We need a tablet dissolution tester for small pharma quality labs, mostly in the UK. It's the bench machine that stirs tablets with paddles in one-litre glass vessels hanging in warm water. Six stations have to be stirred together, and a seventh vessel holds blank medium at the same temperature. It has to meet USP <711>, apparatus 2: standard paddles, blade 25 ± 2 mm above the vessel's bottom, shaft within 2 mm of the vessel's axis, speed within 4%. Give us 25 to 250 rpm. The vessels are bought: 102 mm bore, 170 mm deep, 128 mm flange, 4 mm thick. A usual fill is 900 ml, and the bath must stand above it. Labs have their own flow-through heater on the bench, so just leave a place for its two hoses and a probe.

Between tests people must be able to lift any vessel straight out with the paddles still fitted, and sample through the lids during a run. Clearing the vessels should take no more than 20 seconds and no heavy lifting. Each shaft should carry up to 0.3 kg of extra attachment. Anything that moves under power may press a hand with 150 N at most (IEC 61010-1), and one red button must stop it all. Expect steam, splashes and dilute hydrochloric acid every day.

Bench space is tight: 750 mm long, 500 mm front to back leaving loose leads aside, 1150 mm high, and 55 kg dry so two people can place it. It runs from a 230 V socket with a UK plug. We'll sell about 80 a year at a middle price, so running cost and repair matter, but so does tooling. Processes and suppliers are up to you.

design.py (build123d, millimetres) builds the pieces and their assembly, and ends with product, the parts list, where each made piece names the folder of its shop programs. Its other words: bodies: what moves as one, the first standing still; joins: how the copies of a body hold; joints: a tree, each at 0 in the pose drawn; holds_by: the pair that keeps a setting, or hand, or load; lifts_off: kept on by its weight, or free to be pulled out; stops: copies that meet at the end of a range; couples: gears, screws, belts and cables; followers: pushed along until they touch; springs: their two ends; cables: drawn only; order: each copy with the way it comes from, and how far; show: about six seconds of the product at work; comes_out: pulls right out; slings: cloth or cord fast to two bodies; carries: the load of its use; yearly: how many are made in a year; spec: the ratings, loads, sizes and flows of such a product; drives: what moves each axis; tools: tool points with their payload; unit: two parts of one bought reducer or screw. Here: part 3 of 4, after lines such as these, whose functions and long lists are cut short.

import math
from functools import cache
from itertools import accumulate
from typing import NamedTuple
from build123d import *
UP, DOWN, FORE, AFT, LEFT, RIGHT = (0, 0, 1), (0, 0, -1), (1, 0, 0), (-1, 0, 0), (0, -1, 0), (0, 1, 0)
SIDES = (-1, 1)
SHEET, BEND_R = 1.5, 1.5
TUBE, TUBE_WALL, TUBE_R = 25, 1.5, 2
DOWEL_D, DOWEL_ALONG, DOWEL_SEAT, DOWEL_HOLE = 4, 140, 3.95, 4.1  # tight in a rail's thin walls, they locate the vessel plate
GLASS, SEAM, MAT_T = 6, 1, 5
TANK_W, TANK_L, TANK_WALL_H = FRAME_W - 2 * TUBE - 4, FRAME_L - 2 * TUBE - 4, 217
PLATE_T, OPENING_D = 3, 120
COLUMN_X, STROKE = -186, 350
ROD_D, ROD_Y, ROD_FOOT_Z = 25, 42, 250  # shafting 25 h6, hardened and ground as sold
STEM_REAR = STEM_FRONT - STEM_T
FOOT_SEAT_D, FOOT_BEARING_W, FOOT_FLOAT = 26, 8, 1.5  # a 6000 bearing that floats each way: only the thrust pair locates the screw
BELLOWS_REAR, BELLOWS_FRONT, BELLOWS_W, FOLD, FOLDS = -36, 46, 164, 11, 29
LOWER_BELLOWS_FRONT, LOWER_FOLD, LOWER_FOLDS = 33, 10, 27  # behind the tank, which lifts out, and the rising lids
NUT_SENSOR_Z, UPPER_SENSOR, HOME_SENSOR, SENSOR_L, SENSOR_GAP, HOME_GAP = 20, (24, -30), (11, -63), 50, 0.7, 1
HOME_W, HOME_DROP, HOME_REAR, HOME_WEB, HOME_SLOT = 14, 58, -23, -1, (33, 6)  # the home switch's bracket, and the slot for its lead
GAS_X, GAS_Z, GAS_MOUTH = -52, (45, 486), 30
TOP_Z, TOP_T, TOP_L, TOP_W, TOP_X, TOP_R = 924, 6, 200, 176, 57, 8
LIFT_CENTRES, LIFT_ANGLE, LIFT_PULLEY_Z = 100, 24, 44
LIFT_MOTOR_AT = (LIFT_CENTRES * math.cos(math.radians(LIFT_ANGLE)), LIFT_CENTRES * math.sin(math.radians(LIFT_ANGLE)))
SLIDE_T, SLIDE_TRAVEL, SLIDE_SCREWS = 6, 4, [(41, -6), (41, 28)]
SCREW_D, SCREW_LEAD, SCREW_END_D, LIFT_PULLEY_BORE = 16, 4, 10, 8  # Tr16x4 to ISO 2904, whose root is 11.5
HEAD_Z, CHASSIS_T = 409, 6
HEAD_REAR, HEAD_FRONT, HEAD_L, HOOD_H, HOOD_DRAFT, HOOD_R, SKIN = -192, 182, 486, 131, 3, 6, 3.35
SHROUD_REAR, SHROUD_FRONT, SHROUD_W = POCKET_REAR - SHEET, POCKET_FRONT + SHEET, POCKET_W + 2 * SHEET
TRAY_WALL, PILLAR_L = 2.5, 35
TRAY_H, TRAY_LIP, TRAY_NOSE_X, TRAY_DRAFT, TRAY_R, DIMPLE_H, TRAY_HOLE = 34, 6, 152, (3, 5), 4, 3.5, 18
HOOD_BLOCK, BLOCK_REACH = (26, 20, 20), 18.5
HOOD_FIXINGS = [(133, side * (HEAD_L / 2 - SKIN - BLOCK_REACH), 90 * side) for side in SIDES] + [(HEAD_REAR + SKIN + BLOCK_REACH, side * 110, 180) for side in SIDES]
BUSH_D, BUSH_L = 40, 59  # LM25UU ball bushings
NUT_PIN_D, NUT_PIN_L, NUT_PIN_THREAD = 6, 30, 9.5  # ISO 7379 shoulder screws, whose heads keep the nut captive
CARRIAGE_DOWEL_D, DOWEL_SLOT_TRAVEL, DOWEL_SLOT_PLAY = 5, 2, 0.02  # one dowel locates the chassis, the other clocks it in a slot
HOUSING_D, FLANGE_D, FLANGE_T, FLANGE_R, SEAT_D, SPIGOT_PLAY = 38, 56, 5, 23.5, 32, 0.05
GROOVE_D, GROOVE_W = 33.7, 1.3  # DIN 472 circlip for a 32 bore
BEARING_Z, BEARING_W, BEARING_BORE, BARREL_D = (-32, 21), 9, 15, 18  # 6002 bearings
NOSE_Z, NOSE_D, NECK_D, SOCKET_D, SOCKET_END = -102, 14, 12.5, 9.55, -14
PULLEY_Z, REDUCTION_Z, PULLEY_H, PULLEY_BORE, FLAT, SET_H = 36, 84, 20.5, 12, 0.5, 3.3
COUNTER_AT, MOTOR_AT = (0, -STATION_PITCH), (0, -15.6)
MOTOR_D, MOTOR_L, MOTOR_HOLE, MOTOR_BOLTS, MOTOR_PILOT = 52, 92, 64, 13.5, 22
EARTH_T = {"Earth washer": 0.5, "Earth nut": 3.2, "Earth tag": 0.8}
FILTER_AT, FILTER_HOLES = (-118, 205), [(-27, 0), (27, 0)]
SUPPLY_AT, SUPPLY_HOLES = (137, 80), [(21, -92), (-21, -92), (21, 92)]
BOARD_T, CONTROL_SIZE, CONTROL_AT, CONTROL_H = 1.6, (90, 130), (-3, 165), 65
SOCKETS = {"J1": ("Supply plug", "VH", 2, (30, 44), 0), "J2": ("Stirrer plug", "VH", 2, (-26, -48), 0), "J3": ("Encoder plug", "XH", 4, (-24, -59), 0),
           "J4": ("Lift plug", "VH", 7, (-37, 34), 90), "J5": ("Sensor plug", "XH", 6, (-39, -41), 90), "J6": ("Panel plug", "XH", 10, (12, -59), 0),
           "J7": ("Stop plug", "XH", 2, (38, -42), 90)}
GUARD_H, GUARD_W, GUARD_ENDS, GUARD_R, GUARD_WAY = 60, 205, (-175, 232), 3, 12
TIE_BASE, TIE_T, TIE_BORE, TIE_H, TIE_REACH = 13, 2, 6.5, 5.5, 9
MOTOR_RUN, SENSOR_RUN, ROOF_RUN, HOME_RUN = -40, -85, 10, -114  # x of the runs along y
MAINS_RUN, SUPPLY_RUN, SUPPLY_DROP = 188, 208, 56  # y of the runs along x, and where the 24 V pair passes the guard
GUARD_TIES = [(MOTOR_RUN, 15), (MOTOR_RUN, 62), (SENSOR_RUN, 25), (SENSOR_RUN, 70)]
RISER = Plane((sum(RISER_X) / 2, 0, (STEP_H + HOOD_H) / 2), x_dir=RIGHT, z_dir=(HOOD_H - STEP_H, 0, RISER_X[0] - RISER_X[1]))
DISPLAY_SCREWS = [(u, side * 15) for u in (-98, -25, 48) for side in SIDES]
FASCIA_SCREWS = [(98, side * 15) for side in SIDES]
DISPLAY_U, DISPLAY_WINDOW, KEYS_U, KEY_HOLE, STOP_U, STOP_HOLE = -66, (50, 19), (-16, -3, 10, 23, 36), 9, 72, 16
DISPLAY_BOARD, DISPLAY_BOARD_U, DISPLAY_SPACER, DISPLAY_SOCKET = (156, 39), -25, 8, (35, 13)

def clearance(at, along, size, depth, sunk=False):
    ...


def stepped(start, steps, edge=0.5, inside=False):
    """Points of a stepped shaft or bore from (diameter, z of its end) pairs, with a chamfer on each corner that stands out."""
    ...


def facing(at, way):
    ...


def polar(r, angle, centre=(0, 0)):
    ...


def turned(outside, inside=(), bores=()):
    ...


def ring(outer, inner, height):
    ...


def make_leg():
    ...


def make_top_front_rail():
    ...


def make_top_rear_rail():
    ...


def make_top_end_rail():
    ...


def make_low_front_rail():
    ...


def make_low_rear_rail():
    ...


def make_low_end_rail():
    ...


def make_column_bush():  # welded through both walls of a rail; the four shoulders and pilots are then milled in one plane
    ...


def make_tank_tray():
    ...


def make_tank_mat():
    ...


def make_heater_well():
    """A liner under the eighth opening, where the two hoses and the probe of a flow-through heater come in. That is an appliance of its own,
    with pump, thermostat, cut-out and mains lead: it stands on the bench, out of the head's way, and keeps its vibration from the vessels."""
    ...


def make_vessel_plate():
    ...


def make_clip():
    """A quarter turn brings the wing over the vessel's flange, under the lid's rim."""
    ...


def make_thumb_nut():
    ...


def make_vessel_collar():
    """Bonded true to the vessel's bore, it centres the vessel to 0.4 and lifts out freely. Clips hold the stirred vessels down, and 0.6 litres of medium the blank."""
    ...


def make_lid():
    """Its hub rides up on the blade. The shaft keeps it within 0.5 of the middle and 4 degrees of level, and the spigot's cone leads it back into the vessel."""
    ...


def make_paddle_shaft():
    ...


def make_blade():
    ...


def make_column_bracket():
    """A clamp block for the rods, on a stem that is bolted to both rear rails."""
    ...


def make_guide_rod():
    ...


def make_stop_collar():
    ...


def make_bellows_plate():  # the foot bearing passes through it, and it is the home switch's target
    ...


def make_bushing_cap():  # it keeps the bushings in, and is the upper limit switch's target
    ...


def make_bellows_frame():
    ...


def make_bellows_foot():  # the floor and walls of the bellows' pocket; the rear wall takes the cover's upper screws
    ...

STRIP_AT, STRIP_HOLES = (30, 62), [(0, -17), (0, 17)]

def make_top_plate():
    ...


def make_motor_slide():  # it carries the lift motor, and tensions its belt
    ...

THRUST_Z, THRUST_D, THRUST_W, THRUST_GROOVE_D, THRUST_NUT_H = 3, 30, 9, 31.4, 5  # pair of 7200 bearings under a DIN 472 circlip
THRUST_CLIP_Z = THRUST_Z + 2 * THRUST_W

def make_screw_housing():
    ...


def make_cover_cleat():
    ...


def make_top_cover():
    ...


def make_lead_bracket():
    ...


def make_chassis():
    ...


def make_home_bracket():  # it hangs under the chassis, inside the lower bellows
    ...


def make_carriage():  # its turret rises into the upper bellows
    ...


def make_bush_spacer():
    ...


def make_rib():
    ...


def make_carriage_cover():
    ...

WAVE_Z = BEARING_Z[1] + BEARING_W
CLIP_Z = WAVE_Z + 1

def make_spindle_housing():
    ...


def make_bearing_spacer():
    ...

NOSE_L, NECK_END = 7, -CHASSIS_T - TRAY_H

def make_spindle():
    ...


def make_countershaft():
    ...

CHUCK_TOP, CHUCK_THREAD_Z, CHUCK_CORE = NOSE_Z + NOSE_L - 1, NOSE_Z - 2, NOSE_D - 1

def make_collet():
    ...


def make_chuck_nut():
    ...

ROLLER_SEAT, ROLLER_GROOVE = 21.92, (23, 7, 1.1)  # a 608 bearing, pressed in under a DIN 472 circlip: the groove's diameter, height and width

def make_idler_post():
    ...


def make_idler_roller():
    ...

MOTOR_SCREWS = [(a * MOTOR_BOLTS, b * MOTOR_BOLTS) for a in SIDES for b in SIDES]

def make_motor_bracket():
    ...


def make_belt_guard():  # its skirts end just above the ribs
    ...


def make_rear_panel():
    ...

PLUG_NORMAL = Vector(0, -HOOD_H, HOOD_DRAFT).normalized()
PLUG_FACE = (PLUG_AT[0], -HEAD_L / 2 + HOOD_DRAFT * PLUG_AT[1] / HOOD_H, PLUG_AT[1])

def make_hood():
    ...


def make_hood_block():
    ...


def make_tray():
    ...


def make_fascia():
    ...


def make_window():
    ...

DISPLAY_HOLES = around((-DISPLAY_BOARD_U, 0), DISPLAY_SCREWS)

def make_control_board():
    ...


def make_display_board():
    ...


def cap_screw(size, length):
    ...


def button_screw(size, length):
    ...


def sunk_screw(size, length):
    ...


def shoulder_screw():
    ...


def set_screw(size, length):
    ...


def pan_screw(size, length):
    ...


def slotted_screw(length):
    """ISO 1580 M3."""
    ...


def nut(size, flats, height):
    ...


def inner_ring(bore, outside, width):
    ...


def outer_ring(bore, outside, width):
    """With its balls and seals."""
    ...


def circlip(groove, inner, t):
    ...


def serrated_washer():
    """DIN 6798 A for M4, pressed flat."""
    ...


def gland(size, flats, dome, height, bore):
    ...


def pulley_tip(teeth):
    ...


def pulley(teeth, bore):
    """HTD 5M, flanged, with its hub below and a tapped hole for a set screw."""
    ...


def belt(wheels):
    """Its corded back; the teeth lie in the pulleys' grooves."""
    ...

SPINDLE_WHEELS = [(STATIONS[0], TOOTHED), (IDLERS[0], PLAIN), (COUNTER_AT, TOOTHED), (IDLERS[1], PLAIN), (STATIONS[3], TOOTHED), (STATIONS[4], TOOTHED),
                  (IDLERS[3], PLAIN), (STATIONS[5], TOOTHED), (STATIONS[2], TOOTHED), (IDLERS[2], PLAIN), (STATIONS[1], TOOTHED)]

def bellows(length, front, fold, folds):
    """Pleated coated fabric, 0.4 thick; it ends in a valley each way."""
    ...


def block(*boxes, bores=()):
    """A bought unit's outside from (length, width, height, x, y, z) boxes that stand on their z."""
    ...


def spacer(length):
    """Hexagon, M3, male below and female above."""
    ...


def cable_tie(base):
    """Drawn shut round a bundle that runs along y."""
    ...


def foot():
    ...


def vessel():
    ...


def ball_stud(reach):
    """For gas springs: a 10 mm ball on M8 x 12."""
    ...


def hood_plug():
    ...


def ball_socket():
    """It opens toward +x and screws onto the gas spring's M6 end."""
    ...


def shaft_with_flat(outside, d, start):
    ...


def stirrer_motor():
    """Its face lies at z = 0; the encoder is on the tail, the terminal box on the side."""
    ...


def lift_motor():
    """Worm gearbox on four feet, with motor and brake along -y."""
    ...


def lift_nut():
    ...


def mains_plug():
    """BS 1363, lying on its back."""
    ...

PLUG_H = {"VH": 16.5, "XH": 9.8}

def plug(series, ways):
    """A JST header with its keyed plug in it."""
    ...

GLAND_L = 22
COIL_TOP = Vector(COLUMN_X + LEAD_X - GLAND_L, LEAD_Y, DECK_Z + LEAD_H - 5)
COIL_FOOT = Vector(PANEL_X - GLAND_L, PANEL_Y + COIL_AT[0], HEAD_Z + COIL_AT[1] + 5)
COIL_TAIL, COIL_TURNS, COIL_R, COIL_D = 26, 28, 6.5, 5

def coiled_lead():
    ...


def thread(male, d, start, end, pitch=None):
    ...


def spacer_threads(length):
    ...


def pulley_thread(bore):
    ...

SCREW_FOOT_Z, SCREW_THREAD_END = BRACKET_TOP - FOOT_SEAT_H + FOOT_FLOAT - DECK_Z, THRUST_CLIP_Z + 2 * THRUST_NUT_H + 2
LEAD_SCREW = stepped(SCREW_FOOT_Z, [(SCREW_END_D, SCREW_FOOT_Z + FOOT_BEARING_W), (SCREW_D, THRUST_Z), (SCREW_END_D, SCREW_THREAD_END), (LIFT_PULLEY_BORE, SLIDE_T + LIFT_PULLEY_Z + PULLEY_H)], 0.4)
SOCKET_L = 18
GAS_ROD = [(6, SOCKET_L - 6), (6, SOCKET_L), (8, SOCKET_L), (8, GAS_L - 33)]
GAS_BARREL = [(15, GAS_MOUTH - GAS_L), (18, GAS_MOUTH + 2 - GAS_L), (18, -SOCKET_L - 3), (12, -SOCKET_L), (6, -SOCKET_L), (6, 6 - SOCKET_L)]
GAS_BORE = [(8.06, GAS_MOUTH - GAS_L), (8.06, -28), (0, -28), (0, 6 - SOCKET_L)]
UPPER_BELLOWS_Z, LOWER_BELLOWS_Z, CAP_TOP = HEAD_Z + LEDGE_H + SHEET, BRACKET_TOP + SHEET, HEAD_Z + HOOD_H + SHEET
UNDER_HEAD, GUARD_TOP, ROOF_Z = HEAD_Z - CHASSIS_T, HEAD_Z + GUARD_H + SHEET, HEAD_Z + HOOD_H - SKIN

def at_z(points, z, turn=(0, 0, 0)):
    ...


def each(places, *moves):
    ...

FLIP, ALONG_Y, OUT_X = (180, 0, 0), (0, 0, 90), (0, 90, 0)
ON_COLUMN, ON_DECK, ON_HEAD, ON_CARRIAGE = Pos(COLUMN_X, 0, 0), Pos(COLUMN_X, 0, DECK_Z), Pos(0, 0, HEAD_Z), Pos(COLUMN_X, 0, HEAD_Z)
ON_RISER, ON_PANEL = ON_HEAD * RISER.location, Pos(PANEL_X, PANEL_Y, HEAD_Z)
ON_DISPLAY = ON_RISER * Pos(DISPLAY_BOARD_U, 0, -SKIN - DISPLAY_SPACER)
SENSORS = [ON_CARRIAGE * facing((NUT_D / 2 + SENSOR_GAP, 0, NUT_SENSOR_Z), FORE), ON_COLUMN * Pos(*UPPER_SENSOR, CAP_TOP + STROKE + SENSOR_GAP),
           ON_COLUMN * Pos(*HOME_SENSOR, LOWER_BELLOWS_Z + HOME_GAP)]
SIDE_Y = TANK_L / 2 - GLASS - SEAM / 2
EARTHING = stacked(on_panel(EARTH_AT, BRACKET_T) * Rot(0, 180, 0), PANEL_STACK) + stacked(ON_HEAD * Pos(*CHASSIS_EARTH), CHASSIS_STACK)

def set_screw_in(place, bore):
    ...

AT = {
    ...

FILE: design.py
    "Hood block": [Location((*polar(BLOCK_REACH, angle, (x, y)), HEAD_Z), (0, 0, angle)) for x, y, angle in HOOD_FIXINGS],
    "Hood stud": at_z(HOOD_FIXINGS, HEAD_Z - 15, FLIP),
    "Tray pillar": at_z(HOOD_FIXINGS, UNDER_HEAD - PILLAR_L),
    "Tray screw": at_z(HOOD_FIXINGS, UNDER_HEAD - TRAY_H - DIMPLE_H, FLIP),
    "Hood plug": [ON_HEAD * facing(PLUG_FACE, PLUG_NORMAL)],
    "Fascia": [ON_RISER],
    "Fascia screw": each([ON_RISER], *at_z(DISPLAY_SCREWS + FASCIA_SCREWS, SHEET)),
    "Fascia nut": each([ON_RISER], *at_z(FASCIA_SCREWS, -SKIN, FLIP)),
    "Window": [ON_RISER * Pos(DISPLAY_U, 0, -2)],
    "Display spacer": each([ON_DISPLAY], *at_z(DISPLAY_HOLES, 0)),
    "Display board": [ON_DISPLAY * Pos(0, 0, -BOARD_T)],
    "Display": [ON_DISPLAY * Pos(DISPLAY_U - DISPLAY_BOARD_U, 0)],
    "Key": [ON_DISPLAY * Pos(u - DISPLAY_BOARD_U, 0) for u in KEYS_U],
    "Display plug": [ON_DISPLAY * Location((*DISPLAY_SOCKET, -BOARD_T), FLIP)],
    "Stop button": [ON_RISER * Pos(STOP_U, 0, SHEET)],
    "Stop button nut": [ON_RISER * Pos(STOP_U, 0, -3)],
    "Mains plug": [Location((-76, -116, HEAD_Z + HOOD_H), (0, 0, 8))],
}
AT["Pulley screw"] = [set_screw_in(place, bore) for name, bore in (("Spindle pulley", PULLEY_BORE), ("Reduction pulley", PULLEY_BORE), ("Motor pulley", 8), ("Lift pulley", LIFT_PULLEY_BORE)) for place in AT[name]]
for same, names in {
    "Deck": ("Screw housing", "Lead screw", "Motor slide", "Top cover"), "Head": ("Hood", "Belt guard"), "Chassis": ("Tray",), "Carriage": ("Carriage cover",), "Spindle": ("Collet", "Chuck nut"),
    "Idler": ("Idler roller", "Idler inner", "Idler outer"), "Foot bearing": ("Foot inner", "Foot outer"), "Thrust bearing": ("Thrust inner", "Thrust outer"),
    "Spindle bearing": ("Spindle inner", "Spindle outer"), "Lift motor": ("Lift motor shaft",), "Stirrer motor": ("Stirrer rotor",),
}.items():
    AT.update(dict.fromkeys(names, AT[same]))


def copies(name, *numbers):
    return [f"{name}-{n}" for n in numbers or range(1, len(AT[name]) + 1)]


def every(*names):
    return [copy for name in names for copy in copies(name)]


def placed(name, part):
    return [place * part for place in AT[name]]


if __name__ == "__main__":
    assembly = Compound(children=[
        *placed("Leg", make_leg()),  # Leg
        *placed("Top front rail", make_top_front_rail()),  # Top front rail
        *placed("Top rear rail", make_top_rear_rail()),  # Top rear rail
        *placed("Top end rail", make_top_end_rail()),  # Top end rail
        *placed("Low front rail", make_low_front_rail()),  # Low front rail
        *placed("Low rear rail", make_low_rear_rail()),  # Low rear rail
        *placed("Low end rail", make_low_end_rail()),  # Low end rail
        *placed("Column bush", make_column_bush()),  # Column bush
        *placed("Tank tray", make_tank_tray()),  # Tank tray
        *placed("Tank mat", make_tank_mat()),  # Tank mat
        *placed("Heater well", make_heater_well()),  # Heater well
        *placed("Vessel plate", make_vessel_plate()),  # Vessel plate
        *placed("Thumb nut", make_thumb_nut()),  # Thumb nut
        *placed("Clip", make_clip()),  # Clip
        *placed("Vessel collar", make_vessel_collar()),  # Vessel collar
        *placed("Lid", make_lid()),  # Lid
        *placed("Column bracket", make_column_bracket()),  # Column bracket
        *placed("Guide rod", make_guide_rod()),  # Guide rod
        *placed("Stop collar", make_stop_collar()),  # Stop collar
        *placed("Bellows plate", make_bellows_plate()),  # Bellows plate
        *placed("Bellows foot", make_bellows_foot()),  # Bellows foot
        *placed("Bellows frame", make_bellows_frame()),  # Bellows frame
        *placed("Bushing cap", make_bushing_cap()),  # Bushing cap
        *placed("Top plate", make_top_plate()),  # Top plate
        *placed("Screw housing", make_screw_housing()),  # Screw housing
        *placed("Motor slide", make_motor_slide()),  # Motor slide
        *placed("Cover cleat", make_cover_cleat()),  # Cover cleat
        *placed("Lead bracket", make_lead_bracket()),  # Lead bracket
        *placed("Top cover", make_top_cover()),  # Top cover
        *placed("Chassis", make_chassis()),  # Chassis
        *placed("Carriage", make_carriage()),  # Carriage
        *placed("Bush spacer", make_bush_spacer()),  # Bush spacer
        *placed("Rib", make_rib()),  # Rib
        *placed("Carriage cover", make_carriage_cover()),  # Carriage cover
        *placed("Spindle housing", make_spindle_housing()),  # Spindle housing
        *placed("Bearing spacer", make_bearing_spacer()),  # Bearing spacer
        *placed("Spindle", make_spindle()),  # Spindle
        *placed("Countershaft", make_countershaft()),  # Countershaft
        *placed("Collet", make_collet()),  # Collet
        *placed("Chuck nut", make_chuck_nut()),  # Chuck nut
        *placed("Paddle shaft", make_paddle_shaft()),  # Paddle shaft
        *placed("Blade", make_blade()),  # Blade
        *placed("Idler post", make_idler_post()),  # Idler post
        *placed("Idler roller", make_idler_roller()),  # Idler roller
        *placed("Motor bracket", make_motor_bracket()),  # Motor bracket
        *placed("Belt guard", make_belt_guard()),  # Belt guard
        *placed("Home bracket", make_home_bracket()),  # Home bracket
        *placed("Rear panel", make_rear_panel()),  # Rear panel
        *placed("Control board", make_control_board()),  # Control board
        *placed("Hood", make_hood()),  # Hood
        *placed("Hood block", make_hood_block()),  # Hood block
        *placed("Tray", make_tray()),  # Tray
        *placed("Fascia", make_fascia()),  # Fascia
        *placed("Window", make_window()),  # Window
        *placed("Display board", make_display_board()),  # Display board
        *placed("Foot", foot()),  # Foot
        *placed("Plate dowel", turned(stepped(0, [(DOWEL_D, TUBE + PLATE_T)], 0.4))),  # Plate dowel
        *placed("Plate stud", turned([(6.5, 0), (6.5, 0.8), (5, 0.8), (5, 11.5), (4, 12)])),  # Plate stud
        *placed("Floor pane", block((TANK_W, TANK_L, GLASS, 0, 0, 0))),  # Floor pane
        *placed("Side pane", block((GLASS, 2 * SIDE_Y - SEAM, TANK_WALL_H, 0, 0, 0))),  # Side pane
        *placed("End pane", block((TANK_W, GLASS, TANK_WALL_H, 0, 0, 0))),  # End pane
        *placed("Tank seam", block((GLASS, SEAM, TANK_WALL_H, 0, 0, 0))),  # Tank seam
        *placed("Vessel", vessel()),  # Vessel
        *placed("Clip washer", ring(10, 5.3, 0.5)),  # Clip washer
        *placed("Clip screw", cap_screw(5, 25)),  # Clip screw
        *placed("Clip nut", nut(5, 8, 2.5)),  # Clip nut
        *placed("Bracket screw", cap_screw(8, 20)),  # Bracket screw
        *placed("Pinch screw", cap_screw(6, 25)),  # Pinch screw
        *placed("Rod screw", cap_screw(8, 20)),  # Rod screw
        *placed("Collar screw", set_screw(6, 8)),  # Collar screw
        *placed("Bellows screw", button_screw(4, 6)),  # Bellows screw
        *placed("Bellows frame screw", button_screw(3, 6)),  # Bellows frame screw
        *placed("Lower bellows", bellows(UNDER_HEAD - LOWER_BELLOWS_Z, LOWER_BELLOWS_FRONT, LOWER_FOLD, LOWER_FOLDS)),  # Lower bellows
        *placed("Upper bellows", bellows(TOP_Z - SHEET - UPPER_BELLOWS_Z, BELLOWS_FRONT, FOLD, FOLDS)),  # Upper bellows
        *placed("Long ball stud", ball_stud(STEM_REAR - GAS_X)),  # Long ball stud
        *placed("Short ball stud", ball_stud(SHROUD_REAR - GAS_X)),  # Short ball stud
        *placed("Gas spring rod", turned(GAS_ROD)),  # Gas spring rod
        *placed("Gas spring barrel", turned(GAS_BARREL, GAS_BORE)),  # Gas spring barrel
        *placed("Ball socket", ball_socket()),  # Ball socket
        *placed("Lead screw", shaft_with_flat(LEAD_SCREW, LIFT_PULLEY_BORE, SLIDE_T + LIFT_PULLEY_Z - 2)),  # Lead screw
        *placed("Lift nut", lift_nut()),  # Lift nut
        *placed("Lift nut pin", shoulder_screw()),  # Lift nut pin
        *placed("Foot inner", inner_ring(SCREW_END_D, FOOT_SEAT_D, FOOT_BEARING_W)),  # Foot inner
        *placed("Foot outer", outer_ring(SCREW_END_D, FOOT_SEAT_D, FOOT_BEARING_W)),  # Foot outer
        *placed("Thrust inner", inner_ring(SCREW_END_D, THRUST_D, THRUST_W)),  # Thrust inner
        *placed("Thrust outer", outer_ring(SCREW_END_D, THRUST_D, THRUST_W)),  # Thrust outer
        *placed("Thrust nut", nut(SCREW_END_D, 16, THRUST_NUT_H)),  # Thrust nut
        *placed("Thrust circlip", circlip(THRUST_GROOVE_D, 26, 1.2)),  # Thrust circlip
        *placed("Circlip", circlip(GROOVE_D, 28, 1.2)),  # Circlip
        *placed("Screw housing screw", cap_screw(4, 10)),  # Screw housing screw
        *placed("Lift motor", lift_motor()),  # Lift motor
        *placed("Lift motor shaft", shaft_with_flat(stepped(10, [(LIFT_PULLEY_BORE, LIFT_PULLEY_Z + PULLEY_H)]), LIFT_PULLEY_BORE, LIFT_PULLEY_Z - 2)),  # Lift motor shaft
        *placed("Lift motor washer", ring(9, 4.3, 0.8)),  # Lift motor washer
        *placed("Slide washer", ring(10, 5.3, 1)),  # Slide washer
        *placed("Slide screw", cap_screw(5, 12)),  # Slide screw
        *placed("Lift motor screw", cap_screw(4, 10)),  # Lift motor screw
        *placed("Lift pulley", pulley(20, LIFT_PULLEY_BORE)),  # Lift pulley
        *placed("Lift belt", belt([((0, 0), pulley_tip(20)), (LIFT_MOTOR_AT, pulley_tip(20))])),  # Lift belt
        *placed("Pulley screw", set_screw(4, 6)),  # Pulley screw
        *placed("Limit switch", turned([(8, 0), (8, SENSOR_L - 6), (6, SENSOR_L)])),  # Limit switch
        *placed("Switch nut", nut(8, 13, 4)),  # Switch nut
        *placed("Home screw", button_screw(3, 6)),  # Home screw
        *placed("Cleat screw", cap_screw(3, 16)),  # Cleat screw
        *placed("Cover screw", slotted_screw(8)),  # Cover screw
        *placed("Lead bracket screw", cap_screw(3, 6)),  # Lead bracket screw
        *placed("Lead gland", gland(12, 15, 16.7, GLAND_L, 5.4)),  # Lead gland
        *placed("Lead gland nut", nut(12, 18, 6)),  # Lead gland nut
        *placed("Terminal strip", block((14, 28, 13, 0, 0, 0), (10, 40, 3, 0, 0, 0), bores=[clearance((*at, 3), DOWN, 3, 3) for at in STRIP_HOLES])),  # Terminal strip
        *placed("Terminal screw", cap_screw(3, 8)),  # Terminal screw
        *placed("Coiled lead", coiled_lead()),  # Coiled lead
        *placed("Ball bushing", turned(stepped(0, [(BUSH_D, BUSH_L)]), stepped(0, [(ROD_D + 0.04, BUSH_L)], inside=True))),  # Ball bushing
        *placed("Carriage dowel", turned(stepped(0, [(CARRIAGE_DOWEL_D, 16)]))),  # Carriage dowel
        *placed("Carriage screw", sunk_screw(6, 20)),  # Carriage screw
        *placed("Rib screw", cap_screw(4, 16)),  # Rib screw
        *placed("Rib side screw", button_screw(5, 20)),  # Rib side screw
        *placed("Carriage cover screw", button_screw(4, 8)),  # Carriage cover screw
        *placed("Pocket screw", button_screw(3, 3)),  # Pocket screw
        *placed("Housing screw", cap_screw(4, 10)),  # Housing screw
        *placed("Spindle inner", inner_ring(BEARING_BORE, SEAT_D, BEARING_W)),  # Spindle inner
        *placed("Spindle outer", outer_ring(BEARING_BORE, SEAT_D, BEARING_W)),  # Spindle outer
        *placed("Preload washer", ring(31.5, 27, CLIP_Z - WAVE_Z)),  # Preload washer
        *placed("Spindle pulley", pulley(24, PULLEY_BORE)),  # Spindle pulley
        *placed("Reduction pulley", pulley(60, PULLEY_BORE)),  # Reduction pulley
        *placed("Motor pulley", pulley(12, 8)),  # Motor pulley
        *placed("Spindle belt", belt(SPINDLE_WHEELS)),  # Spindle belt
        *placed("Reduction belt", belt([(COUNTER_AT, pulley_tip(60)), (MOTOR_AT, pulley_tip(12))])),  # Reduction belt
        *placed("Idler inner", inner_ring(8, 22, 7)),  # Idler inner

        *placed("Idler outer", outer_ring(8, 22, 7)),  # Idler outer
        *placed("Idler circlip", circlip(ROLLER_GROOVE[0], 19, 1)),  # Idler circlip
        *placed("Idler washer", ring(9, 4.3, 0.8)),  # Idler washer
        *placed("Idler screw", cap_screw(4, 8)),  # Idler screw
        *placed("Post washer", ring(12, 6.4, 1.6)),  # Post washer
        *placed("Post screw", cap_screw(6, 16)),  # Post screw
        *placed("Edge grommet", ring(MOTOR_HOLE + 2, MOTOR_HOLE - 3, CHASSIS_T + 2).moved(Pos(0, 0, -1)) - ring(MOTOR_HOLE + 4, MOTOR_HOLE, CHASSIS_T)),  # Edge grommet
        *placed("Stirrer motor", stirrer_motor()),  # Stirrer motor
        *placed("Stirrer rotor", shaft_with_flat(stepped(-40, [(8, 27)]), 8, 5)),  # Stirrer rotor
        *placed("Motor screw", button_screw(4, 8)),  # Motor screw
        *placed("Motor bracket screw", cap_screw(4, 8)),  # Motor bracket screw
        *placed("Panel screw", cap_screw(4, 8)),  # Panel screw
        *placed("Mains gland", gland(16, 19, 21.2, 25, 7.5)),  # Mains gland
        *placed("Mains gland nut", nut(16, 24, 8)),  # Mains gland nut
        *placed("Fuse holder", turned([(5, -32), (5, -26), (12, -26), (12, 0), (15, 0), (15, 3), (12, 3), (11.5, 12)])),  # Fuse holder
        *placed("Fuse holder nut", nut(12, 15, 3)),  # Fuse holder nut
        *placed("Mains switch", block((21, 15, 2, 0, 0, 0), (16.6, 10, 3, 0, 0, 2), (19, 12.7, 11, 0, 0, -11), (7.8, 4.8, 6.1, 0, 0, -17.1))),  # Mains switch
        *placed("Earth stud", pan_screw(4, 20)),  # Earth stud
        *placed("Earth screw", cap_screw(4, 20)),  # Earth screw
        *placed("Earth washer", serrated_washer()),  # Earth washer
        *placed("Earth nut", nut(4, 7, EARTH_T["Earth nut"])),  # Earth nut
        *placed("Earth tag", ring(8, 4.3, EARTH_T["Earth tag"]) + block((10, 4, EARTH_T["Earth tag"], -8, 0, 0))),  # Earth tag
        *placed("Mains filter", block((40, 35, 26, 0, 0, 0), (62, 14, 2, 0, 0, 0), bores=[clearance((*at, 2), DOWN, 4, 2) for at in FILTER_HOLES])),  # Mains filter
        *placed("Filter screw", cap_screw(4, 8)),  # Filter screw
        *placed("Power supply", block((55, 170, 26, 0, 0, 0), (55, 194, 3, 0, 0, 0), (36, 10, 20, -4, 90, 0), bores=[clearance((*at, 3), DOWN, 3, 3) for at in SUPPLY_HOLES])),  # Power supply
        *placed("Supply screw", cap_screw(3, 8)),  # Supply screw
        *placed("Control spacer", spacer(CONTROL_H)),  # Control spacer
        *placed("Guard pillar", spacer(GUARD_H)),  # Guard pillar
        *placed("Guard screw", button_screw(3, 6)),  # Guard screw
        *placed("Cable tie", cable_tie(block((TIE_BASE, TIE_BASE, TIE_T, 0, 0, 0)))),  # Cable tie
        *placed("Tie saddle", cable_tie(block((2 * TIE_REACH, 9, TIE_T, TIE_REACH / 2, 0, 0), bores=[clearance((TIE_REACH, 0, TIE_T), DOWN, 3, TIE_T)]))),  # Tie saddle
        *placed("Tie screw", button_screw(3, 6)),  # Tie screw
        *placed("Board screw", pan_screw(3, 5)),  # Board screw
        *placed("Supply plug", plug(*SOCKETS["J1"][1:3])),  # Supply plug
        *placed("Stirrer plug", plug(*SOCKETS["J2"][1:3])),  # Stirrer plug
        *placed("Encoder plug", plug(*SOCKETS["J3"][1:3])),  # Encoder plug
        *placed("Lift plug", plug(*SOCKETS["J4"][1:3])),  # Lift plug
        *placed("Sensor plug", plug(*SOCKETS["J5"][1:3])),  # Sensor plug
        *placed("Panel plug", plug(*SOCKETS["J6"][1:3])),  # Panel plug
        *placed("Stop plug", plug(*SOCKETS["J7"][1:3])),  # Stop plug
        *placed("Tray pillar", nut(4, 7, PILLAR_L)),  # Tray pillar
        *placed("Hood stud", set_screw(4, 25)),  # Hood stud
        *placed("Tray screw", button_screw(4, 10)),  # Tray screw
        *placed("Hood plug", hood_plug()),  # Hood plug
        *placed("Fascia screw", button_screw(3, 8)),  # Fascia screw
        *placed("Fascia nut", nut(3, 5.5, 2.4)),  # Fascia nut
        *placed("Display spacer", nut(3, 5.5, DISPLAY_SPACER)),  # Display spacer
        *placed("Display", block((50.3, 19, 8, 0, 0, 0))),  # Display
        *placed("Key", block((6, 6, 4, 0, 0, 0)) + turned([(3.5, 4), (3.5, 7), (8.4, 7), (8.4, 14.5), (7.4, 15)])),  # Key
        *placed("Display plug", plug("XH", 10)),  # Display plug
        *placed("Stop button", turned([(STOP_HOLE, -28), (STOP_HOLE, 0), (20, 0), (20, 4), (12, 4), (12, 7), (22, 7), (22, 10), (12, 13, 8)])),  # Stop button
        *placed("Stop button nut", nut(STOP_HOLE, 19, 3)),  # Stop button nut
        *placed("Mains plug", mains_plug()),  # Mains plug
    ])


# ---------------------------------------------------------------- the product
CREAM, RED_BROWN, STEEL, BLACK = "#e9e0cb plastic", "#6f3527 paint", "stainless steel", "black plastic"


def made(material, finish, *names, **words):
    return {name: {"folder": name.lower().replace(" ", "_"), "material": material, "finish": finish, **words} for name in names}


def standard(order, *names, **words):
    return {name: {"bought": order, **words} for name in names}


def unit(order, finish, material, grams, *names, **words):
    return standard(order, *names, finish=finish, material=material, grams=grams, **words)


def route(body, d, finish, *corners):
    """A cable along straight runs between corners, bent to three diameters or more."""
    points = [Vector(p) for p in corners]
    ways = [(b - a).normalized() for a, b in zip(points, points[1:])]
    through = [(points[0], ways[0])]
    for point, before, after in zip(points[1:], ways, ways[1:]):
        reach = 3.3 * d * math.tan(math.radians(before.get_angle(after)) / 2)
        through += [(point - before * reach, before), (point + after * reach, after)]
    through.append((points[-1], ways[-1]))
    return {"d": d, "finish": finish, "through": [[body, [round(v, 2) for v in point], [round(v, 3) for v in way]] for point, way in through]}


def draped(body, d, finish, *points):
    """A slack cable through points."""
    points = [Vector(p) for p in points]
    ways = [(points[min(k + 1, len(points) - 1)] - points[max(k - 1, 0)]).normalized() for k in range(len(points))]
    return {"d": d, "finish": finish, "through": [[body, list(point), [round(v, 3) for v in way]] for point, way in zip(points, ways)]}


def put(what, way=None, travel=30, **words):
    step = {"put": [what] if isinstance(what, str) else list(what), **words}
    return {**step, "from": list(way), "travel": travel} if way else step


def fit(names, travel=30):
    """Each copy goes in along its own axis, from its +z."""
    ways = {}
    for name in names:
        piece, number = name.rsplit("-", 1)
        ways.setdefault(tuple(round(v, 4) for v in AT[piece][int(number) - 1].z_axis.direction), []).append(name)
    return [put(some, way, travel) for way, some in ways.items()]


def group(name, steps, way, travel):
    return [{"group": name, "steps": steps}, put("@" + name, way, travel)]


def hinge(name, on, at, **words):
    return {"name": name, "type": "hinge", "on": on, "moves": name, "at": list(at), "axis": UP, **words}


def cartridge(n):
    shaft = f"Spindle-{n}" if n <= 6 else "Countershaft-1"
    low, high = ([f"Spindle inner-{k}", f"Spindle outer-{k}"] for k in (2 * n - 1, 2 * n))
    rotor = group(f"rotor {n}", [put(shaft), put(low, DOWN, 90), put(f"Bearing spacer-{n}", UP, 130), put(high, UP, 90)], UP, 150)
    return group(f"cartridge {n}", [put(f"Spindle housing-{n}"), *rotor, put(f"Preload washer-{n}", UP, 80), put(f"Circlip-{n}", UP, 80)], UP, 150)


def idler(n):
    roller = group(f"roller {n}", [put(f"Idler roller-{n}"), put([f"Idler inner-{n}", f"Idler outer-{n}"], UP, 15), put(f"Idler circlip-{n}", UP, 10)], UP, 15)
    return group(f"idler {n}", [put(f"Idler post-{n}"), *roller, put(f"Idler washer-{n}", UP, 10), put(f"Idler screw-{n}", UP, 15)], UP, 60)


SIX, NORMAL, BEHIND = range(1, 7), tuple(RISER.z_dir), tuple(-RISER.z_dir)
ON_GUARD, ON_ROOF = copies("Cable tie")[:len(GUARD_TIES)], copies("Cable tie")[len(GUARD_TIES):]
CONTROL_PLUGS = [name for name, *_ in SOCKETS.values()]
SCREW_SET, GAS_SPRING = "lead screw Tr16x4 with machined ends and bronze flange nut", "gas spring 8/18, 40 N, stroke 355"
LIFT_MOTOR, STIRRER_MOTOR = "worm gear motor 24 V 20 W, 10:1, 300 rpm, with spring-applied brake", "DC motor 24 V 70 W 3000 rpm with 500-line encoder"
THRUST_BEARING = "angular-contact ball bearing 7200 B 2RS, 10 x 30 x 9"

BROWN, BLUE, EARTH, RED, GREY, DARK = "#6b4226 rubber", "#2050a0 rubber", "#7fae2a rubber", "#c0281e rubber", "grey rubber", "black rubber"


def plug_top(name, along=0):
    series = next((socket[1] for socket in SOCKETS.values() if socket[0] == name), "XH")
    return (AT[name][0] * Pos(along, 0, PLUG_H[series])).position


def rising(name, z, along=0):
    """A lead's first run, straight up out of its plug."""
    start = plug_top(name, along)
    return start, (start.X, start.Y, z)


def behind(place, *depths):
    return [(place * Pos(0, 0, -depth)).position for depth in depths]


def tag_end(number, beyond=0):
    """The end of an earth tag's tail, or a point in line with it."""
    return (AT["Earth tag"][number - 1] * Pos(-13 - beyond, 0, EARTH_T["Earth tag"] / 2)).position


def shifted(by, *points):
    """A lead's place in a bundle that runs through points."""
    return [Vector(point) + by for point in points]


ON_FLOOR_Z, ON_GUARD_Z, ON_ROOF_Z = HEAD_Z + TIE_H, GUARD_TOP + TIE_H, ROOF_Z - TIE_H
MAINS_BUNDLE = [(x, MAINS_RUN, ON_FLOOR_Z) for x in (-66, 95)]
MOTOR_BUNDLE = [(MOTOR_RUN, 98, 503), (MOTOR_RUN, 74, ON_GUARD_Z)]
SENSOR_BUNDLE = [(-60, 124, 498), (SENSOR_RUN, 105, 498), (SENSOR_RUN, 82, ON_GUARD_Z)]
HOME_LEAD = [(COLUMN_X + HOME_SENSOR[0] + x, HOME_SENSOR[1], z) for x, z in ((HOME_SLOT[0] + 2, ON_FLOOR_Z), (19, UNDER_HEAD + CHASSIS_T / 2), (0, UNDER_HEAD + CHASSIS_T / 2))]
COIL_ENDS = [(AT["Coiled lead"][0] * Pos(COIL_R, 0, z)).position for z in (COIL_TAIL, (COIL_TOP - COIL_FOOT).length - COIL_TAIL)]
CABLES = [
    draped("head", 7, "#e9e0cb rubber", (-170, 198, 432), (-190, 198, 432), (-212, 198, 432), (-236, 186, 416), (-246, 150, 392), (-255, 80, 380), (-256, 0, 378), (-246, -80, 380),
           (-237, -135, 392), (-234, -168, 430), (-223, -180, 485), (-206, -182, 526), (-180, -176, 549), (-150, -160, 560), (-118, -138, 574), (-101, -104, 572), (-110, -50, 552),
           (-118, 30, 546), (-128, 92, 555), (-170, 112, 561), (-225, 108, 556), (-257, 70, 545), (-262, 0, 540), (-258, -60, 538), (-240, -96, 552), (-204, -106, 571), (-163, -114, 576),
           (-115, -146, 566), (-78, -162, 549), (-44, -150, 545), (-34, -114, 545), (-56, -80, 545), (-104, -80, 546), (-150, -96, 546), (-215, -97, 544), (-254, -100, 530),
           (-272, -126, 530), (-254, -146, 551), (-215, -138, 565), (-163, -128, 563), (-132, -124, 552), (-111.6, -121, 551)),
    route("head", 2.2, BROWN, (-170, 200, 433), (-158, 200, 433), (-158, 215, 452), (-162, 215, 487), (-162, 204.1, 487)),
    route("head", 2.2, BROWN, (-153, 198, 487), (-143, 198, 487), (-143, 168, 484), (-167.9, 168, 484)),
    route("head", 2.2, BROWN, (-167.9, 168, 478), (-152, 168, 478), (-152, 175, 440), (-152, 192, 422), (-138, 192, 422)),
    route("head", 2.2, BLUE, (-170, 198, 430), (-138, 201, 428)),
    route("head", 2.2, EARTH, (-170, 196, 432), (-161, 196, 432), (-161, 178, 421), tag_end(1, 11), tag_end(1)),
    route("head", 2.2, EARTH, tag_end(2), tag_end(2, 10), (-155, 143, 435), tag_end(3, 13), tag_end(3)),
    route("head", 2.2, EARTH, tag_end(4), tag_end(4, 10), (-128, 151, 430), (-126, 178, 430), (-126, 187.5, 430)),
    route("head", 2.2, EARTH, tag_end(5), tag_end(5, 20), *shifted((0, 0, -1.4), *MAINS_BUNDLE), (105, 190, 416), (133, 190, 424), (133, 175, 424)),
    route("head", 2.2, BROWN, (-98, 200, 422), (-88, 200, 422), *shifted((0, -1.2, 0.8), *MAINS_BUNDLE), (105, 185, 422), (119, 185, 424), (119, 175, 424)),
    route("head", 2.2, BLUE, (-98, 205, 422), (-88, 205, 422), *shifted((0, 1.2, 0.8), *MAINS_BUNDLE), (105, 189, 420), (126, 187.5, 424), (126, 175, 424)),
    *(route("head", 2.4, finish, *rising("Supply plug", 506 - 2 * side, 2 * side),
            *shifted((0, -1.3 * side, 0), (SUPPLY_DROP, SUPPLY_RUN, 506 - 2 * side), (SUPPLY_DROP, SUPPLY_RUN, ON_FLOOR_Z), (102, SUPPLY_RUN, ON_FLOOR_Z), (120, SUPPLY_RUN, 424), (x, SUPPLY_RUN, 424)),
            (x, 175, 424)) for side, finish, x in ((1, RED, 141), (-1, DARK, 148))),
    *(route("head", 2.2, finish, *rising("Stirrer plug", 504, 2 * side),
            *shifted((1.2 * side, 0, 1.1), *MOTOR_BUNDLE, (MOTOR_RUN, 6, ON_GUARD_Z)),
            *((x, MOTOR_AT[1] - 3 * side, z) for x, z in ((MOTOR_RUN + 2.8 * side, ON_GUARD_Z), (MOTOR_RUN + 2.8 * side, 436), (-30, 437.1))))
      for side, finish in zip(SIDES, (RED, DARK))),
    route("head", 2.6, GREY, *rising("Encoder plug", 496), (MOTOR_RUN, 92, 493), *shifted((0, 0, -1.3), MOTOR_BUNDLE[1], (MOTOR_RUN, MOTOR_AT[1], ON_GUARD_Z)),
          *((x, MOTOR_AT[1], z) for x, z in ((MOTOR_RUN, 430), (-29, 416), (-29, 385), (-20, 385)))),
    # The leads from the hood are tied along its roof. Their service loop, 200 long, lies over the control board, and can reach neither a belt nor the guard's edge.
    route("head", 4.5, GREY, *rising("Panel plug", 501), *shifted((0, 0, 0.8), (ROOF_RUN, 205, 500), (ROOF_RUN, 205, ON_ROOF_Z), (ROOF_RUN, 44, ON_ROOF_Z)),
          *behind(ON_DISPLAY * Pos(*DISPLAY_SOCKET), 32), plug_top("Display plug")),
    *(route("head", 1.6, finish, *rising("Stop plug", 503 - side, 1.25 * side),
            *shifted((side, 0, -2.1), (ROOF_RUN + 8, 160, 506), (ROOF_RUN + 8, 195, 506), (ROOF_RUN, 190, ON_ROOF_Z - 6), (ROOF_RUN, 150, ON_ROOF_Z), (ROOF_RUN, 94, ON_ROOF_Z)),
            *behind(AT["Stop button"][0] * Pos(3 * side, 0), 42, 28)) for side, finish in zip(SIDES, (RED, DARK))),
    route("head", 3, DARK, *rising("Sensor plug", 498, 3.75), *shifted((-1.6, 0, 0), (-60, 127.75, 498), *SENSOR_BUNDLE[1:], (SENSOR_RUN, 0, ON_GUARD_Z)), (-111, 0, ON_GUARD_Z),
          *behind(SENSORS[0], -SENSOR_L - 13.3, -SENSOR_L)),
    route("head", 3, DARK, *rising("Sensor plug", 498, -3.75), *shifted((1.6, 0, 0), (-60, 120.25, 498), *SENSOR_BUNDLE[1:], (SENSOR_RUN, -12, ON_GUARD_Z)),
          (HOME_RUN, -12, ON_GUARD_Z), (HOME_RUN, -12, ON_FLOOR_Z), (HOME_RUN, HOME_SENSOR[1], ON_FLOOR_Z), *HOME_LEAD, *behind(SENSORS[2], -SENSOR_L)),
    route("head", COIL_D, DARK, *rising("Lift plug", 512), (-120, 198, 512), (-120, 198, 460), (-226, 198, 460), (-226, 198, 492), COIL_ENDS[0]),
    route("frame", COIL_D, DARK, (-163, 58, 939), (-180, 58, 941), (-200, 58, 948), (-260, 58, 948), (-260, 66, 918), COIL_ENDS[1]),
    route("frame", 3, DARK, (-156, 52, 943), (-156, 52, 964), *behind(SENSORS[1], -SENSOR_L - 22, -SENSOR_L)),
    route("frame", 2.2, RED, (-156, 61, 943), (-156, 61, 969), (-140, -17, 969), (-135, -17, 958), (-109.7, -17, 958)),
    route("frame", 2.2, DARK, (-156, 65, 943), (-156, 65, 972), (-143, -23, 972), (-138, -23, 958), (-109.7, -23, 958)),
    route("frame", 3, GREY, (-156, 72, 943), (-156, 72, 976), (-149, -66, 964), (-107.2, -66, 958)),
]
FRAME_STEPS = [
    put("Leg-1"), put("Low rear rail-1", UP), put("Leg-2", RIGHT), put(every("Low end rail"), FORE), put(copies("Leg", 3, 4), FORE), put("Low front rail-1", FORE),
    put("Tank tray-1", DOWN), put(every("Top end rail"), UP), put(every("Top front rail", "Top rear rail"), UP), put(every("Plate stud"), UP),
    put(every("Column bush"), AFT), put(every("Plate dowel"), UP), put(every("Foot"), DOWN)]
TANK_STEPS = [put("Floor pane-1"), put(every("Side pane", "End pane"), UP), put(every("Tank seam"), in_place="poured")]  # the silicone is gunned in
PLATE_STEPS = [put("Vessel plate-1"), *fit(every("Clip")), *fit(every("Clip washer")), *fit(every("Clip screw")), put(every("Clip nut"), DOWN)]
VESSEL_STEPS = [step for n in range(1, 8) for step in group(f"vessel {n}", [put(f"Vessel-{n}"), put(f"Vessel collar-{n}", DOWN, 175)], UP, 200)]
SCREW_STEPS = [put(["Lead screw-1", "Lift nut-1"]), put(every("Foot inner", "Foot outer"), DOWN)]
HOOD_STEPS = [
    put("Hood-1"), put([*every("Hood block"), *ON_ROOF], DOWN), *fit(every("Hood stud")), *fit(["Hood plug-1"]),
    *group("fascia", [put("Fascia-1"), put("Window-1", BEHIND), put("Stop button-1", NORMAL, 40), put("Stop button nut-1", BEHIND, 40)], NORMAL, 40),
    *fit(every("Fascia screw")), put(every("Fascia nut", "Display spacer"), BEHIND, 10),
    *group("display", [put("Display board-1"), put(every("Display", "Key"), NORMAL), put("Display plug-1", BEHIND)], BEHIND, 20), *fit(copies("Board screw", *range(5, 11)), 10)]
EARTH_COPIES = [f"{name}-{sum(other == name for other, _ in EARTHING[:k + 1])}" for k, (name, _) in enumerate(EARTHING)]
PANEL_STEPS = [
    put("Rear panel-1", UP), *fit(every("Panel screw")), put(["Mains gland-1", "Lead gland-1", "Fuse holder-1", "Mains switch-1", "Earth stud-1"], AFT, 40),
    put(["Mains gland nut-1", "Lead gland nut-1"], FORE, 12), put("Fuse holder nut-1", FORE, 40), *fit(["Earth screw-1"]), *(step for copy in EARTH_COPIES for step in fit([copy], 22))]
HOME_STEPS = [put("Limit switch-3"), put("Switch nut-3", UP), put("Home bracket-1", DOWN, 90), put("Switch nut-4", DOWN)]
HEAD_STEPS = [
    put("Chassis-1"),
    *group("carriage", [put("Carriage-1"), put(every("Carriage dowel"), DOWN), put(every("Bush spacer"), UP, 80), put(copies("Ball bushing", 1, 2), DOWN, 70),
                        put(copies("Ball bushing", 3, 4), UP, 70), put("Bushing cap-1", UP), *fit(copies("Bellows screw", 3, 4)), *fit(["Limit switch-1"]), *fit(["Switch nut-1"], 45)], UP, 40),
    *fit(every("Carriage screw")), put(every("Rib"), UP), *fit(every("Rib screw")), put("Bellows foot-1", UP, 55), *fit(copies("Bellows frame screw", 1, 2), 60),
    put("Carriage cover-1", AFT, 100), *fit(every("Rib side screw", "Carriage cover screw", "Pocket screw", "Short ball stud")),
    *(step for n in range(1, 8) for step in cartridge(n)), *fit(every("Housing screw"), 140), put(every("Spindle pulley"), UP), *fit(copies("Pulley screw", *range(1, 8)), 10),
    *(step for n in range(1, 5) for step in idler(n)), put(every("Post washer"), DOWN), *fit(every("Post screw")), put("Spindle belt-1", in_place="threaded"),
    put("Edge grommet-1", UP, 10), *group("stirrer motor", [put("Motor bracket-1"), put(["Stirrer motor-1", "Stirrer rotor-1"], DOWN, 120), *fit(every("Motor screw")), put("Motor pulley-1", UP), *fit(["Pulley screw-9"], 10)], UP, 120),
    *fit(every("Motor bracket screw"), 140), *PANEL_STEPS, put(every("Mains filter", "Power supply", "Tie saddle"), UP),
    *fit(every("Filter screw", "Supply screw", "Tie screw", "Control spacer", "Guard pillar")),
    *group("guard", [put("Belt guard-1"), put(ON_GUARD, UP)], UP, 90), *fit(every("Guard screw")),
    put("Reduction pulley-1", UP), *fit(["Pulley screw-8"], 10), put("Reduction belt-1", in_place="threaded"),
    *group("control", [put("Control board-1"), put(every(*CONTROL_PLUGS), UP)], UP, 30), *fit(copies("Board screw", 1, 2, 3, 4)),
    *group("hood", HOOD_STEPS, UP, 160), put(every("Tray pillar"), DOWN), put("Tray-1", DOWN, 90), *fit(every("Tray screw")),
    *group("home switch", HOME_STEPS, DOWN, 40), *fit(every("Home screw")), *group("lead screw", SCREW_STEPS, DOWN, 640), put(every("Lift nut pin"), path=[[0, 0, -54], [0, 40, 0], [-120, 0, 0]]),
    put(every("Collet"), DOWN), put(every("Chuck nut"), DOWN),
    *(step for n in SIX for step in group(f"paddle {n}", [put(f"Paddle shaft-{n}"), put(f"Blade-{n}", DOWN), put(f"Lid-{n}", UP, 140)], DOWN, 90))]
SLIDE_STEPS = [put("Motor slide-1"), put(every("Lift motor", "Lift motor shaft"), UP), *fit(every("Lift motor washer")), *fit(every("Lift motor screw"))]
TOP_STEPS = [
    put("Top plate-1"), put("Bellows frame-1", DOWN), *fit(copies("Bellows frame screw", 3, 4)), put(every("Screw housing", "Cover cleat", "Lead bracket", "Terminal strip"), UP),
    *fit(every("Screw housing screw", "Cleat screw", "Lead bracket screw", "Terminal screw")), put("Limit switch-2", UP, 60), put("Switch nut-2", UP),
    put("Lead gland-2", AFT), put("Lead gland nut-2", FORE, 8)]

product = {
    "name": "Tablet dissolution tester",
    "yearly": 80,
    "pieces": {
        **made("stainless steel 304", STEEL, "Leg", "Top front rail", "Top rear rail", "Top end rail", "Low front rail", "Low rear rail", "Low end rail", "Tank tray", "Column bush"),
        **made("foam", "#9db5a7 plastic", "Tank mat"),
        **made("acrylic", "white plastic", "Heater well"),
        **made("acrylic", "clear", "Lid", "Vessel collar"),
        **made("acrylic", "#5a0c0c plastic", "Window"),
        **made("aluminium 5052-H32", "#4a4950 paint", "Vessel plate", "Fascia"),
        **made("aluminium 5052-H32", "#85858a paint", "Carriage cover"),
        **made("aluminium 6061-T6", RED_BROWN, "Column bracket", "Top plate", "Chassis"),
        **made("aluminium 6061-T6", "aluminium", "Carriage", "Rib", "Spindle housing", "Bearing spacer", "Screw housing", "Motor slide", "Cover cleat"),
        **made("stainless steel 303", STEEL, "Thumb nut", "Countershaft", "Idler post"),
        **made("stainless steel 303", STEEL, "Spindle", threads=[thread(True, NOSE_D, (0, 0, NOSE_Z), (0, 0, NOSE_Z + NOSE_L), 1)]),
        **made("stainless steel 303", STEEL, "Chuck nut", threads=[thread(False, NOSE_D, (0, 0, CHUCK_TOP), (0, 0, CHUCK_THREAD_Z), 1)]),
        **made("stainless steel 304", STEEL, "Bellows plate", "Bellows foot", "Bellows frame", "Bushing cap", "Lead bracket", "Rear panel", "Motor bracket", "Home bracket"),
        **made("stainless steel 316", STEEL, "Paddle shaft", "Blade", "Collet"),
        **made("hardened shaft steel", "chrome", "Guide rod"),
        **made("mild steel S235", "zinc steel", "Stop collar"),
        **made("acetal (POM)", BLACK, "Clip"),
        **made("acetal (POM)", "white plastic", "Idler roller", "Bush spacer"),
        **made("ABS V0", CREAM, "Hood", "Tray", "Top cover", "Hood block", "Belt guard"),
        **made("FR4", "green plastic", "Control board", "Display board"),
        **standard("ISO4762 M3x6", "Lead bracket screw"),
        **standard("ISO4762 M3x8", "Terminal screw", "Supply screw"),
        **standard("ISO4762 M3x16", "Cleat screw"),
        **standard("ISO4762 M4x8", "Idler screw", "Motor bracket screw", "Panel screw", "Filter screw"),
        **standard("ISO4762 M4x10", "Screw housing screw", "Lift motor screw", "Housing screw"),
        **standard("ISO4762 M4x16", "Rib screw"),
        **standard("ISO4762 M4x20", "Earth screw", finish="zinc steel"),
        **standard("ISO4762 M5x12", "Slide screw"),
        **standard("ISO4762 M5x25", "Clip screw", finish=STEEL),
        **standard("ISO4762 M6x16", "Post screw"),
        **standard("ISO4762 M6x25", "Pinch screw", finish=STEEL),
        **standard("ISO4762 M8x20", "Rod screw"),
        **standard("ISO4762 M8x20", "Bracket screw", finish=STEEL),
        **standard("ISO7380 M3x3", "Pocket screw", finish=STEEL),
        **standard("ISO7380 M3x6", "Bellows frame screw", "Home screw", "Guard screw", "Tie screw", finish=STEEL),
        **standard("ISO7380 M3x8", "Fascia screw", finish=STEEL),
        **standard("ISO7380 M4x6", "Bellows screw"),
        **standard("ISO7380 M4x8", "Carriage cover screw", "Motor screw", finish=STEEL),
        **standard("ISO7380 M4x10", "Tray screw"),
        **standard("ISO7380 M5x20", "Rib side screw", finish=STEEL),
        **standard("ISO10642 M6x20", "Carriage screw"),
        **standard("ISO7045 M3x5", "Board screw"),
        **standard("ISO7045 M4x20", "Earth stud"),
        **standard("ISO4026 M4x6", "Pulley screw"),  # on a flat, with threadlocker
        **standard("ISO4026 M4x25", "Hood stud"),
        **standard("ISO4026 M6x8", "Collar screw"),
        **standard("ISO4032 M3", "Fascia nut"),
        **standard("ISO4032 M4", "Earth nut"),
        **standard("ISO4035 M5", "Clip nut", finish=STEEL),
        **standard("ISO4035 M8x1", "Switch nut"),
        **standard("ISO4035 M10x1", "Thrust nut"),
        **standard("ISO4035 M12x1.5", "Lead gland nut"),
        **standard("ISO4035 M16x1.5", "Mains gland nut"),
        **standard("ISO7089 M4", "Idler washer", "Lift motor washer"),
        **standard("ISO7089 M5", "Slide washer"),
        **standard("ISO7089 M6", "Post washer"),
        **standard("ISO2338 4x28", "Plate dowel", finish=STEEL),
        **standard("ISO2338 5x16", "Carriage dowel"),
        **standard("BEARING 6002", "Spindle inner", "Spindle outer"),
        **standard("BEARING 6000", "Foot inner", "Foot outer"),
        **standard("BEARING 608", "Idler inner", "Idler outer"),
        **standard("GLAND M12", "Lead gland", finish=BLACK),
        **standard("GLAND M16", "Mains gland", finish=BLACK),
        **standard("SWITCH rocker", "Mains switch"),
        **unit("ribbed tube insert for 25 x 25 x 1.5", BLACK, "LDPE", 4, "Foot"),
        **unit("stainless slotted pan head screw ISO 1580 M3x8", STEEL, "stainless steel 304", 0.7, "Cover screw", threads=[thread(True, 3, (0, 0, 0), (0, 0, -8))]),
        **unit("stainless weld stud ISO 13918 M5x12", STEEL, "stainless steel 304", 2, "Plate stud", threads=[thread(True, 5, (0, 0, 1), (0, 0, 12))]),
        **unit("float glass 6 mm, 301 x 601, edges ground", "clear", "glass", 2710, "Floor pane"),
        **unit("float glass 6 mm, 217 x 587, edges ground", "clear", "glass", 1910, "Side pane"),
        **unit("float glass 6 mm, 217 x 301, edges ground", "clear", "glass", 980, "End pane"),
        **unit("black aquarium silicone, bead", "black rubber", "silicone", 1.3, "Tank seam"),
        **unit("dissolution vessel 1 l to USP 711, borosilicate glass", "clear", "glass", 380, "Vessel"),
        **unit("pleated bellows 69 x 164, PU-coated fabric, 27 folds, 70 to 440 long", "#7d7b7c plastic", "fabric", 150, "Lower bellows"),
        **unit("pleated bellows 82 x 164, PU-coated fabric, 29 folds, 73 to 480 long", "#7d7b7c plastic", "fabric", 150, "Upper bellows"),
        **unit("gas spring ball stud, 10 mm ball, M8 x 12, long neck", "zinc steel", "steel", 35, "Long ball stud", threads=[thread(True, 8, (0, 0, 0), (0, 0, -12))]),
        **unit("gas spring ball stud, 10 mm ball, M8 x 12", "zinc steel", "steel", 13, "Short ball stud", threads=[thread(True, 8, (0, 0, 0), (0, 0, -12))]),
        **unit(GAS_SPRING, "chrome", "steel", 165, "Gas spring rod", threads=[thread(True, 6, (0, 0, SOCKET_L), (0, 0, SOCKET_L - 6))]),
        **unit(GAS_SPRING, "black paint", "steel", 280, "Gas spring barrel", threads=[thread(True, 6, (0, 0, -SOCKET_L), (0, 0, 6 - SOCKET_L))]),
        **unit("snap-on ball socket for a 10 mm ball, M6", BLACK, "PA6", 4, "Ball socket", threads=[thread(False, 6, (0, 0, SOCKET_L), (0, 0, SOCKET_L - 7))]),
        **unit(SCREW_SET, "steel", "steel", 820, "Lead screw", threads=[thread(True, SCREW_END_D, (0, 0, THRUST_CLIP_Z - 1), (0, 0, SCREW_THREAD_END), 1)]),
        **unit(SCREW_SET, "bronze", "phosphor bronze", 100, "Lift nut"),
        **unit("shoulder screw ISO 7379 6 x 30, M5, with locking patch", "blackened steel", "steel", 10, "Lift nut pin",
               threads=[thread(True, 5, (0, 0, -NUT_PIN_L), (0, 0, -NUT_PIN_L - NUT_PIN_THREAD))]),
        **unit(THRUST_BEARING, "steel", "bearing steel 100Cr6", 9, "Thrust inner"),
        **unit(THRUST_BEARING, "steel", "bearing steel 100Cr6", 22, "Thrust outer"),
        **unit("circlip DIN 472 32 x 1.2", "blackened steel", "spring steel", 2, "Circlip", flexible=True),
        **unit("circlip DIN 472 30 x 1.2", "blackened steel", "spring steel", 2, "Thrust circlip", flexible=True),
        **unit("circlip DIN 472 22 x 1", "blackened steel", "spring steel", 1, "Idler circlip", flexible=True),
        **unit("wave spring washer for a 32 bore, 3 high when free", "blackened steel", "spring steel", 1, "Preload washer"),
        **unit("wave spring 5.3 x 10, 40 N at 0.5 high, 1.2 high when free", STEEL, "stainless spring steel 301", 0.1, "Clip washer"),
        **unit("linear ball bushing LM25UU", "steel", "bearing steel 100Cr6", 220, "Ball bushing"),
        **unit(LIFT_MOTOR, "dark grey paint", "steel", 1150, "Lift motor"),
        **unit(LIFT_MOTOR, "steel", "steel", 21, "Lift motor shaft"),
        **unit(STIRRER_MOTOR, "black paint", "steel", 920, "Stirrer motor", threads=[thread(False, 4, (*at, 0), (*at, -8)) for at in MOTOR_SCREWS]),
        **unit(STIRRER_MOTOR, "steel", "steel", 26, "Stirrer rotor"),
        **unit("timing pulley HTD 5M, 20 teeth, bore 8", "aluminium", "aluminium", 30, "Lift pulley", threads=pulley_thread(LIFT_PULLEY_BORE)),
        **unit("timing pulley HTD 5M, 24 teeth, bore 12", "aluminium", "aluminium", 42, "Spindle pulley", threads=pulley_thread(PULLEY_BORE)),
        **unit("timing pulley HTD 5M, 60 teeth, bore 12", "aluminium", "aluminium", 260, "Reduction pulley", threads=pulley_thread(PULLEY_BORE)),
        **unit("timing pulley HTD 5M, 12 teeth, bore 8", "aluminium", "aluminium", 12, "Motor pulley", threads=pulley_thread(8)),
        **unit("timing belt HTD 300-5M-9", "black rubber", "rubber CR", 11, "Lift belt"),
        **unit("timing belt HTD 450-5M-9", "black rubber", "rubber CR", 16, "Reduction belt"),
        **unit("timing belt HTD 1350-5M-9", "black rubber", "rubber CR", 44, "Spindle belt"),
        **unit("inductive limit switch M8x1, flush, factor 1, 24 V, NPN, range 2 mm on all metals", "brass", "brass", 12, "Limit switch", threads=[thread(True, 8, (0, 0, 0), (0, 0, SENSOR_L - 6), 1)]),
        **unit("plug-in terminal strip, 7 ways, 6 A, keyed", "green plastic", "PA6 V0", 12, "Terminal strip"),
        **unit("coiled lead, 7 x 0.25 mm2, 24 V 3 A", "black rubber", "TPU", 60, "Coiled lead"),
        **unit("panel fuse holder with fuse 5 x 20 T2A 250 V", BLACK, "PA6 V0", 8, "Fuse holder", threads=[thread(True, 12, (0, 0, 0), (0, 0, -10), 1)]),
        **unit("panel nut M12x1", BLACK, "PA6 V0", 0.3, "Fuse holder nut", threads=[thread(False, 12, (0, 0, 0), (0, 0, 3), 1)]),
        **unit("grommet strip for 6 mm plate, cut to length", "black rubber", "rubber EPDM", 2, "Edge grommet"),
        **unit("serrated lock washer DIN 6798 A4.3", "zinc steel", "spring steel", 0.12, "Earth washer"),
        **unit("ring terminal M4", "tin", "copper", 0.5, "Earth tag"),
        **unit("mains filter 250 V 3 A, insulated terminals", "zinc steel", "steel", 70, "Mains filter"),
        **unit("enclosed power supply 230 V to 24 V 200 W, fanless", "aluminium", "aluminium", 470, "Power supply"),
        **unit("hexagon spacer M3 x 65, male-female", "brass", "brass", 14, "Control spacer", threads=spacer_threads(CONTROL_H)),
        **unit("hexagon spacer M3 x 60, male-female", "brass", "brass", 13, "Guard pillar", threads=spacer_threads(GUARD_H)),
